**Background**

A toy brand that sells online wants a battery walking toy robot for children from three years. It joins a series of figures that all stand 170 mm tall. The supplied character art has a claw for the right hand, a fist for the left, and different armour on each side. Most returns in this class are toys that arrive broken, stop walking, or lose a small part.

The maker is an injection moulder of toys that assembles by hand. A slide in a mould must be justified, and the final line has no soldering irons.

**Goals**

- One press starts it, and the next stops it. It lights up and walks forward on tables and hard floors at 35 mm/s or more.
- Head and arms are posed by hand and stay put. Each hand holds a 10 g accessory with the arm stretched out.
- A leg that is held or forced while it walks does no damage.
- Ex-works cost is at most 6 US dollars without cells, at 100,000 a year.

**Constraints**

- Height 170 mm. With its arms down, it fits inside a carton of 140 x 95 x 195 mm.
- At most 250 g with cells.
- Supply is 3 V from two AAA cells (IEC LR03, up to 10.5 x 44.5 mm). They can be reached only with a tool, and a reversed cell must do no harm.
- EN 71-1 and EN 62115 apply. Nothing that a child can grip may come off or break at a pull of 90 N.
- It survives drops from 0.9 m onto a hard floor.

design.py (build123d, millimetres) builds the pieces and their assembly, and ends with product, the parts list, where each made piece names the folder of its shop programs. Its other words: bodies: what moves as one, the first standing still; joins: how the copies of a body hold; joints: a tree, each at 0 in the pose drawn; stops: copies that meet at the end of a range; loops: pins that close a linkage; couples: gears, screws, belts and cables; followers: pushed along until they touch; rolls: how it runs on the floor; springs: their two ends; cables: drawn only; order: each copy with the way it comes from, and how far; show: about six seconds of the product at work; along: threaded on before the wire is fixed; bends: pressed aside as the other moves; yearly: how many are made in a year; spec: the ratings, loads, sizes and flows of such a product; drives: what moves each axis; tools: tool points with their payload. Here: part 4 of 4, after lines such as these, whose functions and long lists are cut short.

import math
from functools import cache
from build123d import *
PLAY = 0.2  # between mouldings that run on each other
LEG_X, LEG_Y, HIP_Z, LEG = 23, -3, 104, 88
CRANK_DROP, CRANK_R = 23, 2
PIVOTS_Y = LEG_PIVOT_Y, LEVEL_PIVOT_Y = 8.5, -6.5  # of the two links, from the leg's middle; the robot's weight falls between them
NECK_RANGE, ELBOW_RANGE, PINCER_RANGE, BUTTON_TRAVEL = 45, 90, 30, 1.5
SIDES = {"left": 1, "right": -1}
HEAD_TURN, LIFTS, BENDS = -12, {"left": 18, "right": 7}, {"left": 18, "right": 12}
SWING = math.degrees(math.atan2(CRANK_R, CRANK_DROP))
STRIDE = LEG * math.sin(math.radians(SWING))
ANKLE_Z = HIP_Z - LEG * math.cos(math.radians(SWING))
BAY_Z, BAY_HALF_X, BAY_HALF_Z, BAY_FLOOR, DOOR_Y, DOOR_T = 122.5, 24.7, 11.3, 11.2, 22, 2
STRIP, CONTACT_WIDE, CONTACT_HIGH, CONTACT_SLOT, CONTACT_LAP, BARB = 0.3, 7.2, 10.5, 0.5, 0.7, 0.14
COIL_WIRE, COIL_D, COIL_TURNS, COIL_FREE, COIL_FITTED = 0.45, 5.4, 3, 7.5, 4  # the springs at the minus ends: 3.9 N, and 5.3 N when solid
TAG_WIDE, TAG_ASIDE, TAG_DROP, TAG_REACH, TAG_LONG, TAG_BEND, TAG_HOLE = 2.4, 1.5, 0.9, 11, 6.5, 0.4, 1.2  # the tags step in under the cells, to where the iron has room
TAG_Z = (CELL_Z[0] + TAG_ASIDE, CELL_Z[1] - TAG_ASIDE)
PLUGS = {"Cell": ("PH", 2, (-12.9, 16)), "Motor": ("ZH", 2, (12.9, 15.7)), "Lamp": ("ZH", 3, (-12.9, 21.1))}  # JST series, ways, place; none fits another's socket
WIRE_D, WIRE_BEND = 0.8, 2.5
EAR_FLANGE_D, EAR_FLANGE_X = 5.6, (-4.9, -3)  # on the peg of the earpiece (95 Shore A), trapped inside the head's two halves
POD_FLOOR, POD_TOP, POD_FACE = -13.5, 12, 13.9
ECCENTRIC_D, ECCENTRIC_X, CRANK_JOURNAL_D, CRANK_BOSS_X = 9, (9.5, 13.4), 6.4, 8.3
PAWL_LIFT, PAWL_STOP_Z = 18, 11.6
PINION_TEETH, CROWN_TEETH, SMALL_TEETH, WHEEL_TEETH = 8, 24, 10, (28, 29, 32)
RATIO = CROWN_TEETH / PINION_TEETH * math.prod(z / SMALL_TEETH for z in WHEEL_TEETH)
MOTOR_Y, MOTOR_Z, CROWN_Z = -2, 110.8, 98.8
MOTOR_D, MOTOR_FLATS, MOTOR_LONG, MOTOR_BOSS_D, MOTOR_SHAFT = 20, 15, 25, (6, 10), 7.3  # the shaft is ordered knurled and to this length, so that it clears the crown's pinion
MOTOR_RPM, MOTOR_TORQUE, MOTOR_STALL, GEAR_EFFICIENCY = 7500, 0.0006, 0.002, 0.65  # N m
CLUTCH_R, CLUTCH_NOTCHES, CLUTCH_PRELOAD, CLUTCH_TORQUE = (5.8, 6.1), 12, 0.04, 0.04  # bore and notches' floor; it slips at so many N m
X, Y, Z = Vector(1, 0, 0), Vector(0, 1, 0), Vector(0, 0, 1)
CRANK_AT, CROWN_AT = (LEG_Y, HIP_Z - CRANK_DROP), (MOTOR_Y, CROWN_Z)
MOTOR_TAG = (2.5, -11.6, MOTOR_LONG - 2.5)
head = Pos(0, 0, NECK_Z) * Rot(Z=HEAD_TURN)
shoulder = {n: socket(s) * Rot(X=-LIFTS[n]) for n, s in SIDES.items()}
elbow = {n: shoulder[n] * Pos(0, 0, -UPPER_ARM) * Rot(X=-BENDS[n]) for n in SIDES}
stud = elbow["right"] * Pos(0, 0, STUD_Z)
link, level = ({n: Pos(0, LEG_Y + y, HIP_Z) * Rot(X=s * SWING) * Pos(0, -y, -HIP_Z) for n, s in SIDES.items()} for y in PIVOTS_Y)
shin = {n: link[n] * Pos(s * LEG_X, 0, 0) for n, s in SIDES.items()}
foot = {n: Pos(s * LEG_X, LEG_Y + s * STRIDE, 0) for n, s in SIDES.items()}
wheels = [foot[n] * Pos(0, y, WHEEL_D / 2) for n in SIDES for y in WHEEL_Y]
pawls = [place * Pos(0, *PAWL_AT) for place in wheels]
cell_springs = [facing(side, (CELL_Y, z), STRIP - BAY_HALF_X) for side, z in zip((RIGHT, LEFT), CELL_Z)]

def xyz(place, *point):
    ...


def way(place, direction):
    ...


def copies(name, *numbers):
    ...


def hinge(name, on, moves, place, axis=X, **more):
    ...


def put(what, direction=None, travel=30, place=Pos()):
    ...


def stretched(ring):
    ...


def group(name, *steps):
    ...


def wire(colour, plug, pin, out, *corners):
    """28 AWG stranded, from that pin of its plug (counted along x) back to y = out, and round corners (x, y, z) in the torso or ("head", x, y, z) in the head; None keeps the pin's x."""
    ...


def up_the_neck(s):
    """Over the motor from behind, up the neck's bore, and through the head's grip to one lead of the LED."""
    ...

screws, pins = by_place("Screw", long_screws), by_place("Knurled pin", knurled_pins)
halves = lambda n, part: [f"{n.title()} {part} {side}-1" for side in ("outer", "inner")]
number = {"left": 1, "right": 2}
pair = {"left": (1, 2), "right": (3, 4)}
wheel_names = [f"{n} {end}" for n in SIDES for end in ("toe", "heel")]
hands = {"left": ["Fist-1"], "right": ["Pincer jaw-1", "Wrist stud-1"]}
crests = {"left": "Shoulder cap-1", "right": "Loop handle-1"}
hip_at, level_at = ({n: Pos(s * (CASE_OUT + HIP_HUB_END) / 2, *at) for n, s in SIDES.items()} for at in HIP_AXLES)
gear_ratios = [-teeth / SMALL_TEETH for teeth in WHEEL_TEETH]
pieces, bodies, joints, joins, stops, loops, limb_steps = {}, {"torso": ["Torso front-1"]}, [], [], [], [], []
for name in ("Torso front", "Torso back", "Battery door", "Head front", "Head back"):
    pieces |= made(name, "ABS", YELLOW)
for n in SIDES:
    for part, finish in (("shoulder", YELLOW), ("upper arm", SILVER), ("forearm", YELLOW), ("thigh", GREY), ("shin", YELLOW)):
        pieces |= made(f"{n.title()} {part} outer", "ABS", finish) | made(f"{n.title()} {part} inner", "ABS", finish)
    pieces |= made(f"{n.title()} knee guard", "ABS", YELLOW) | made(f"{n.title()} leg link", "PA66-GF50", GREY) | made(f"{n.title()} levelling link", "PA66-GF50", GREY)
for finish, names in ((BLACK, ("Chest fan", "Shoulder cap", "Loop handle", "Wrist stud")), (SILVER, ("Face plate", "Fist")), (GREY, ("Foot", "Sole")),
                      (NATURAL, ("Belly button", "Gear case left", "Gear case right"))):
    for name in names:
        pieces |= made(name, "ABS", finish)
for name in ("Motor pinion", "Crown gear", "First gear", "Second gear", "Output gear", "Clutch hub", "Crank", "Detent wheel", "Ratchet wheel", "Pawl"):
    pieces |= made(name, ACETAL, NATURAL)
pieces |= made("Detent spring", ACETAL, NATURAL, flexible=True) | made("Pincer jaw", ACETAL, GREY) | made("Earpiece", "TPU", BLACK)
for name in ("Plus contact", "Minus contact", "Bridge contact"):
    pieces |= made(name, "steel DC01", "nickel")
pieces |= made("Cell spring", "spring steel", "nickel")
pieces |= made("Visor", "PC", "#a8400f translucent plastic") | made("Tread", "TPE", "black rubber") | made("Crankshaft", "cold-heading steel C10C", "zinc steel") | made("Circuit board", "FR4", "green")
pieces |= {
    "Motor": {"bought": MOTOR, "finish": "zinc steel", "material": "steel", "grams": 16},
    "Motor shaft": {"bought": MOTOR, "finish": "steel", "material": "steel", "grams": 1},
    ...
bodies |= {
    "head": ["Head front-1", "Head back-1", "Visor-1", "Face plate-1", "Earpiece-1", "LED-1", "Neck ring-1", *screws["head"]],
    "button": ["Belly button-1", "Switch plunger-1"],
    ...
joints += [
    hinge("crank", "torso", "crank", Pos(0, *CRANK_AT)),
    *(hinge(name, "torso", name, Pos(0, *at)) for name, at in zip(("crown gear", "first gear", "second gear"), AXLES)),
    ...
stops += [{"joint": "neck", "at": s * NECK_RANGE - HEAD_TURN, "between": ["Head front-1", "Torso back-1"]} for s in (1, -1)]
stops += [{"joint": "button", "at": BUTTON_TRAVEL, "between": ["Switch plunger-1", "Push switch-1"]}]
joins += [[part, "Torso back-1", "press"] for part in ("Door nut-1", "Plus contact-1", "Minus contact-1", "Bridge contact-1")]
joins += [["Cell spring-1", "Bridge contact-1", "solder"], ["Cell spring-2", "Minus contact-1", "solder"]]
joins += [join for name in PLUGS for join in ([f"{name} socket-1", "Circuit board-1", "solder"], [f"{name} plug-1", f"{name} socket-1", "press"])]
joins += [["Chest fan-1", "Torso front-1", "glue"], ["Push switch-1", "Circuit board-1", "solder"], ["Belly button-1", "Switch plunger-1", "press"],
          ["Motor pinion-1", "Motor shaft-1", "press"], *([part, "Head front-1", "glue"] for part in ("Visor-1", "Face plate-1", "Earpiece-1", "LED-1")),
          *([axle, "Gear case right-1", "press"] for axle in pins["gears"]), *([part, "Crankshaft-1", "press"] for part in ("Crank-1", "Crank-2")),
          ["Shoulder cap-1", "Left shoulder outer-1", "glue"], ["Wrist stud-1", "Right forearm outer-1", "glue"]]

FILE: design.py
for n, s in SIDES.items():
    k, N, out = number[n], n.title(), X * s
    swing = [round(end * (SWING + 0.1) - s * SWING, 2) for end in (-1, 1)]
    pod, upper, fore, thighs, shins = (halves(n, part) for part in ("shoulder", "upper arm", "forearm", "thigh", "shin"))
    leg_link, levelling_link, guard = (f"{N} {part}-1" for part in ("leg link", "levelling link", "knee guard"))
    bodies |= {
        f"{n} shoulder": [*pod, crests[n], f"Detent wheel-{k}", *screws[f"{n} shoulder"], *screws[f"{n} detent"]],
        f"{n} upper arm": [*upper, f"Swivel ring-{k}", *screws[f"{n} elbow"]],
        f"{n} forearm": [*fore, *hands[n], *screws[f"{n} forearm"]],
        f"{n} leg": [leg_link, *thighs, *shins, guard, *screws[f"{n} shin"]],
        f"{n} levelling link": [levelling_link],
        f"{n} foot": [f"Foot-{k}", f"Sole-{k}", *pins[f"{n} ankle"], *copies("Wheel axle", *pair[n]), *screws[f"{n} sole"]],
    }
    joints += [
        hinge(f"{n} shoulder", "torso", f"{n} shoulder", shoulder[n], holds_by=[f"Detent spring-{k}", f"Detent wheel-{k}"]),
        hinge(f"{n} swivel", f"{n} shoulder", f"{n} upper arm", shoulder[n] * Pos(0, 0, POD_FLOOR), Z, holds_by=[f"Swivel ring-{k}", pod[0]], after={f"{n} shoulder": LIFTS[n] - 90}),
        hinge(f"{n} elbow", f"{n} upper arm", f"{n} forearm", elbow[n], range=[BENDS[n] - ELBOW_RANGE, BENDS[n]], holds_by=[upper[1], fore[1]]),
        hinge(f"{n} hip", "torso", f"{n} leg", hip_at[n], range=swing),
        hinge(f"{n} levelling link", "torso", f"{n} levelling link", level_at[n], range=swing),
        hinge(f"{n} ankle", f"{n} leg", f"{n} foot", foot[n] * Pos(0, LEG_PIVOT_Y, ANKLE_Z), range=[-a for a in reversed(swing)]),
    ]
    stops += [{"joint": f"{n} elbow", "at": at, "between": [upper[0], fore[0]]} for at in (BENDS[n] - ELBOW_RANGE, BENDS[n])]
    loops += [{"between": [f"{n} leg", "crank"], "type": "slot", "at": [s * sum(ECCENTRIC_X) / 2, LEG_Y + s * CRANK_R, CRANK_AT[1]], "axis": [1, 0, 0], "along": way(link[n], Z)},
              {"between": [f"{n} levelling link", f"{n} foot"], "at": xyz(foot[n], 0, LEVEL_PIVOT_Y, ANKLE_Z), "axis": [1, 0, 0]}]
    joins += [[f"Detent spring-{k}", "Torso front-1", "press"], *([guard, part, "glue"] for part in shins), [*thighs, "glue"], *([pin, f"Foot-{k}", "press"] for pin in pins[f"{n} ankle"])]
    for w in pair[n]:
        name = wheel_names[w - 1]
        bodies |= {f"{name} wheel": [f"Ratchet wheel-{w}", f"Tread-{w}"], f"{name} pawl": [f"Pawl-{w}"]}
        joints += [hinge(f"{name} wheel", f"{n} foot", f"{name} wheel", wheels[w - 1]), hinge(f"{name} pawl", f"{n} foot", f"{name} pawl", pawls[w - 1], range=[-PAWL_LIFT, 3])]
        stops += [{"joint": f"{name} pawl", "at": -PAWL_LIFT, "between": [f"Pawl-{w}", f"Foot-{k}"]}]
        joins += [[f"Tread-{w}", f"Ratchet wheel-{w}", "press"]]
        limb_steps += [group(f"{name} wheel", put(f"Ratchet wheel-{w}"), put(f"Tread-{w}", -X, 15), put(f"Wheel axle-{w}", X, 20))]
    if n == "left":
        limb_steps += [group("left forearm", put(fore[0]), put("Fist-1", -out, 30, elbow[n]), put(fore[1], -out, 30, elbow[n]), put(screws["left forearm"], -out, 20, elbow[n]))]
    else:
        limb_steps += [group("pincer", put("Pincer jaw-2"), put("Pincer ring-1", -Y, 10, stud), put("Pincer jaw-1", -Y, 10, stud)),
                       group("right forearm", put(fore[0]), put(fore[1], -out, 20, elbow[n]), put(screws["right forearm"], -out, 20, elbow[n]),
                             put("@pincer", -Z, 20, stud), put("Wrist stud-1", -Y, 20, stud))]
    inside = lambda what, travel=30: put(what, -out, travel, shoulder[n])
    limb_steps += [
        group(f"{n} elbow", put(upper[0]), inside(f"@{n} forearm"), inside(upper[1]), inside(screws[f"{n} elbow"], 15), stretched(f"Swivel ring-{k}")),
        group(f"{n} arm", put(pod[0]), inside(f"@{n} elbow"), inside(crests[n]), inside(pod[1]), inside(screws[f"{n} shoulder"], 20),
              inside(f"Detent wheel-{k}", 10), inside(screws[f"{n} detent"], 12)),
        group(f"{n} sole", put(f"Sole-{k}"), put([f"@{wheel_names[w - 1]} wheel" for w in pair[n]], Z, 15), put(copies("Pawl", *pair[n]), Z, 15)),
        group(f"{n} leg", put(f"Foot-{k}"), put([leg_link, levelling_link], Z, 15), put(pins[f"{n} ankle"], -X, 25), put(f"@{n} sole", -Z, 20), put(screws[f"{n} sole"], -Z, 15),
              put(thighs[1], -out), put(thighs[0], out), put(shins[1], -out), put(shins[0], out), put(screws[f"{n} shin"], -X, 25), put(guard, -Y, 15, shin[n])),
    ]
joints += [hinge("pincer", "right forearm", "jaw", stud, Y, range=[0, PINCER_RANGE], holds_by=["Pincer ring-1", "Wrist stud-1"])]
stops += [{"joint": "pincer", "at": 0, "between": ["Pincer jaw-2", "Pincer jaw-1"]}, {"joint": "pincer", "at": PINCER_RANGE, "between": ["Pincer jaw-2", "Right forearm inner-1"]}]

WALK_TURNS = 4.5
tag_x, tag_y = TAG_REACH + STRIP / 2 - BAY_HALF_X, BAY_FLOOR + TAG_WIDE / 2 - TAG_LONG
lying = (WIRE_D + STRIP) / 2  # a wire on a tag
motor_y, motor_z = MOTOR_Y - MOTOR_D / 2 - lying, MOTOR_Z + MOTOR_TAG[2]
product = {
    "name": "Battery walking toy robot",
    "yearly": 100000,
    "pieces": pieces,
    "bodies": bodies,
    "joins": joins,
    "joints": joints,
    "stops": stops,
    "loops": loops,
    "couples": [
        {"follows": "second gear", "drive": "crank", "ratio": gear_ratios[2], "between": ["Second gear-1", "Output gear-1"]},
        {"follows": "first gear", "drive": "second gear", "ratio": gear_ratios[1], "between": ["First gear-1", "Second gear-1"]},
        {"follows": "crown gear", "drive": "first gear", "ratio": gear_ratios[0], "between": ["Crown gear-1", "First gear-1"]},
        {"follows": "rotor", "drive": "crown gear", "ratio": CROWN_TEETH / PINION_TEETH, "between": ["Motor pinion-1", "Crown gear-1"]},
    ],
    "followers": [{"joint": f"{name} pawl", "between": [f"Pawl-{w}", f"Ratchet wheel-{w}"], "toward": 1} for w, name in enumerate(wheel_names, 1)],
    "springs": [{"copy": f"Cell spring-{k}", "from": ["torso", xyz(place)], "to": ["torso", xyz(place, 0, 0, COIL_FITTED)]} for k, place in enumerate(cell_springs, 1)],
    "bends": [[f"Detent spring-{k}", f"Detent wheel-{k}"] for k in number.values()],
    "rolls": {"along": [0, -1, 0], "wheels": [[f"{name} wheel", f"Tread-{w}"] for w, name in enumerate(wheel_names, 1)]},
    "drives": [{"joint": "crank", "by": ["Motor-1", "Motor shaft-1"],
                "rated": round(MOTOR_TORQUE * RATIO * GEAR_EFFICIENCY, 3), "peak": min(CLUTCH_TORQUE, MOTOR_STALL * RATIO * GEAR_EFFICIENCY), "speed": round(6 * MOTOR_RPM / RATIO)}],
    "tools": [{"on": "Pincer jaw-1", "at": xyz(stud, 0, 0, -17), "payload_kg": 0.01}, {"on": "Fist-1", "at": xyz(elbow["left"], 0, -5, -35), "payload_kg": 0.01}],  # an estimate: a toy tool
    # One rail: two LR03 cells in series, 3 V, 0.3 A walking and 1 A at stall, through a 0.35 A resettable fuse and the latching belly switch, which is the only stop.
    # Behind the switch lie the motor (100 nF across it; red and black wires to its tags) and the flashing LED (68 ohm, and a clamp diode behind that; orange and white wires up the hollow neck).
    # Each pair is soldered to its own group (back, motor, head) on the bench, and ends in a keyed plug, which goes into the board's back beside the motor.
    # The cells' and the lamp's wires have 40 mm more slack than is drawn, which folds into the room beside the motor
    "cables": [
        wire("red", "Cell", 1, -2, (tag_x + lying, 2, TAG_Z[0]), (tag_x + lying, tag_y, TAG_Z[0])),
        wire("black", "Cell", 0, -2.5, (-16.1, -2.5, 125), (-16.1, -2.5, TAG_Z[1]), (tag_x - lying, 2.5, TAG_Z[1]), (tag_x - lying, tag_y, TAG_Z[1])),
        *(wire(colour, "Motor", pin, -2, (None, -2, motor_z + s * lying), (None, motor_y, motor_z + s * lying), (s * MOTOR_TAG[0], motor_y, motor_z + s * lying))
          for colour, pin, s in (("red", 0, 1), ("black", 1, -1))),
        wire("orange", "Lamp", 1, -1, *up_the_neck(-1)),
        wire("white", "Lamp", 0, -1, *up_the_neck(1)),
    ],
    "order": [
        *limb_steps,
        group("head", put("Head front-1"), put("LED-1", Y, 15, head), put("Visor-1", -Y, 15, head), put("Face plate-1", -Y, 15, head),
              {"put": ["Earpiece-1"], "path": [way(head, Y * (EAR_FLANGE_D / 2 + PLAY)), way(head, X * 30)]},
              put("Head back-1", Y, 20, head), put(screws["head"], Y, 20, head), stretched("Neck ring-1")),
        group("motor", put(["Motor-1", "Motor shaft-1"]), put("Motor pinion-1", -Z, 10)),
        group("crankshaft", put("Crank-2"), put("Crankshaft-1", X, 15)),
        group("clutch", put("Clutch hub-1"), put("Output gear-1", X, 10)),
        group("gearbox", put("Gear case right-1"), put(pins["gears"], X, 20), put("@crankshaft", -X, 25),
              *(put(part, X, 25) for part in ("Crown gear-1", "@motor", "First gear-1", "Second gear-1", "@clutch", "Gear case left-1")),
              put(screws["case"], -X, 20), put("Crank-1", X, 10)),
        group("chassis", put("@gearbox"), put("@right leg", -X, 25), put(copies("Hip axle", 1, 2), -X, 35), put("@left leg", X, 25), put(copies("Hip clip", 1, 2), -Y, 5)),
        group("board", put("Circuit board-1"), put([f"{name} socket-1" for name in PLUGS], Y, 10), put(["Push switch-1", "Switch plunger-1"], -Y, 15), put("Belly button-1", -Y, 15)),
        group("bridge", put("Bridge contact-1"), put("Cell spring-1", -X, 10)),
        group("minus", put("Minus contact-1"), put("Cell spring-2", X, 10)),
        group("back", put("Torso back-1"), put("Door nut-1", -Y, 20), put(["Plus contact-1", "@minus", "@bridge"], Y, 25)),
        put("Torso front-1"), put("Chest fan-1", -Y, 25), put(copies("Detent spring", 1, 2), Y, 20), put("@board", Y, 35), put(copies("Short screw", 1, 2), Y, 25),
        put("@chassis", Y, 70), put("Motor plug-1", Y, 25), put("@left arm", Y, 80), put("@right arm", Y, 80), put("@head", Y, 50), put("Lamp plug-1", Y, 25),
        put("Cell plug-1", Y, 25), put("@back", Y, 40), put(screws["torso"], Y, 35),
        # The clip goes up the open recess into the screw's groove, and from then on keeps the screw in the door.
        put(copies("Cell", 1, 2), Y, 20), {"put": ["Battery door-1"], "path": [[0, 0, -1.5], [0, 15, 0]]}, put("Door screw-1", Y, 12), put("Door clip-1", -Z, 8),
    ],
    "show": [
        {"move": {"button": BUTTON_TRAVEL}, "seconds": 0.3},
        {"light": True, "seconds": 0.2},
        {"move": {"crank": 360 * WALK_TURNS, "roll": 4 * STRIDE * WALK_TURNS}, "seconds": round(WALK_TURNS * 60 * RATIO / MOTOR_RPM, 1), "steady": True},
        {"move": {"left shoulder": -60, "right shoulder": -90, "left elbow": -45, "right elbow": -40, "neck": 45}, "seconds": 1.2},
        {"move": {"left swivel": -45, "right swivel": 45, "pincer": PINCER_RANGE, "neck": -20}, "seconds": 0.9},
        {"move": {"left swivel": 0, "right swivel": 0, "pincer": 0, "neck": 0, "left elbow": 0, "right elbow": 0}, "seconds": 0.8},
    ],
    "spec": {"grams": 225, "volts": 3, "size": [None, None, 170]},
}
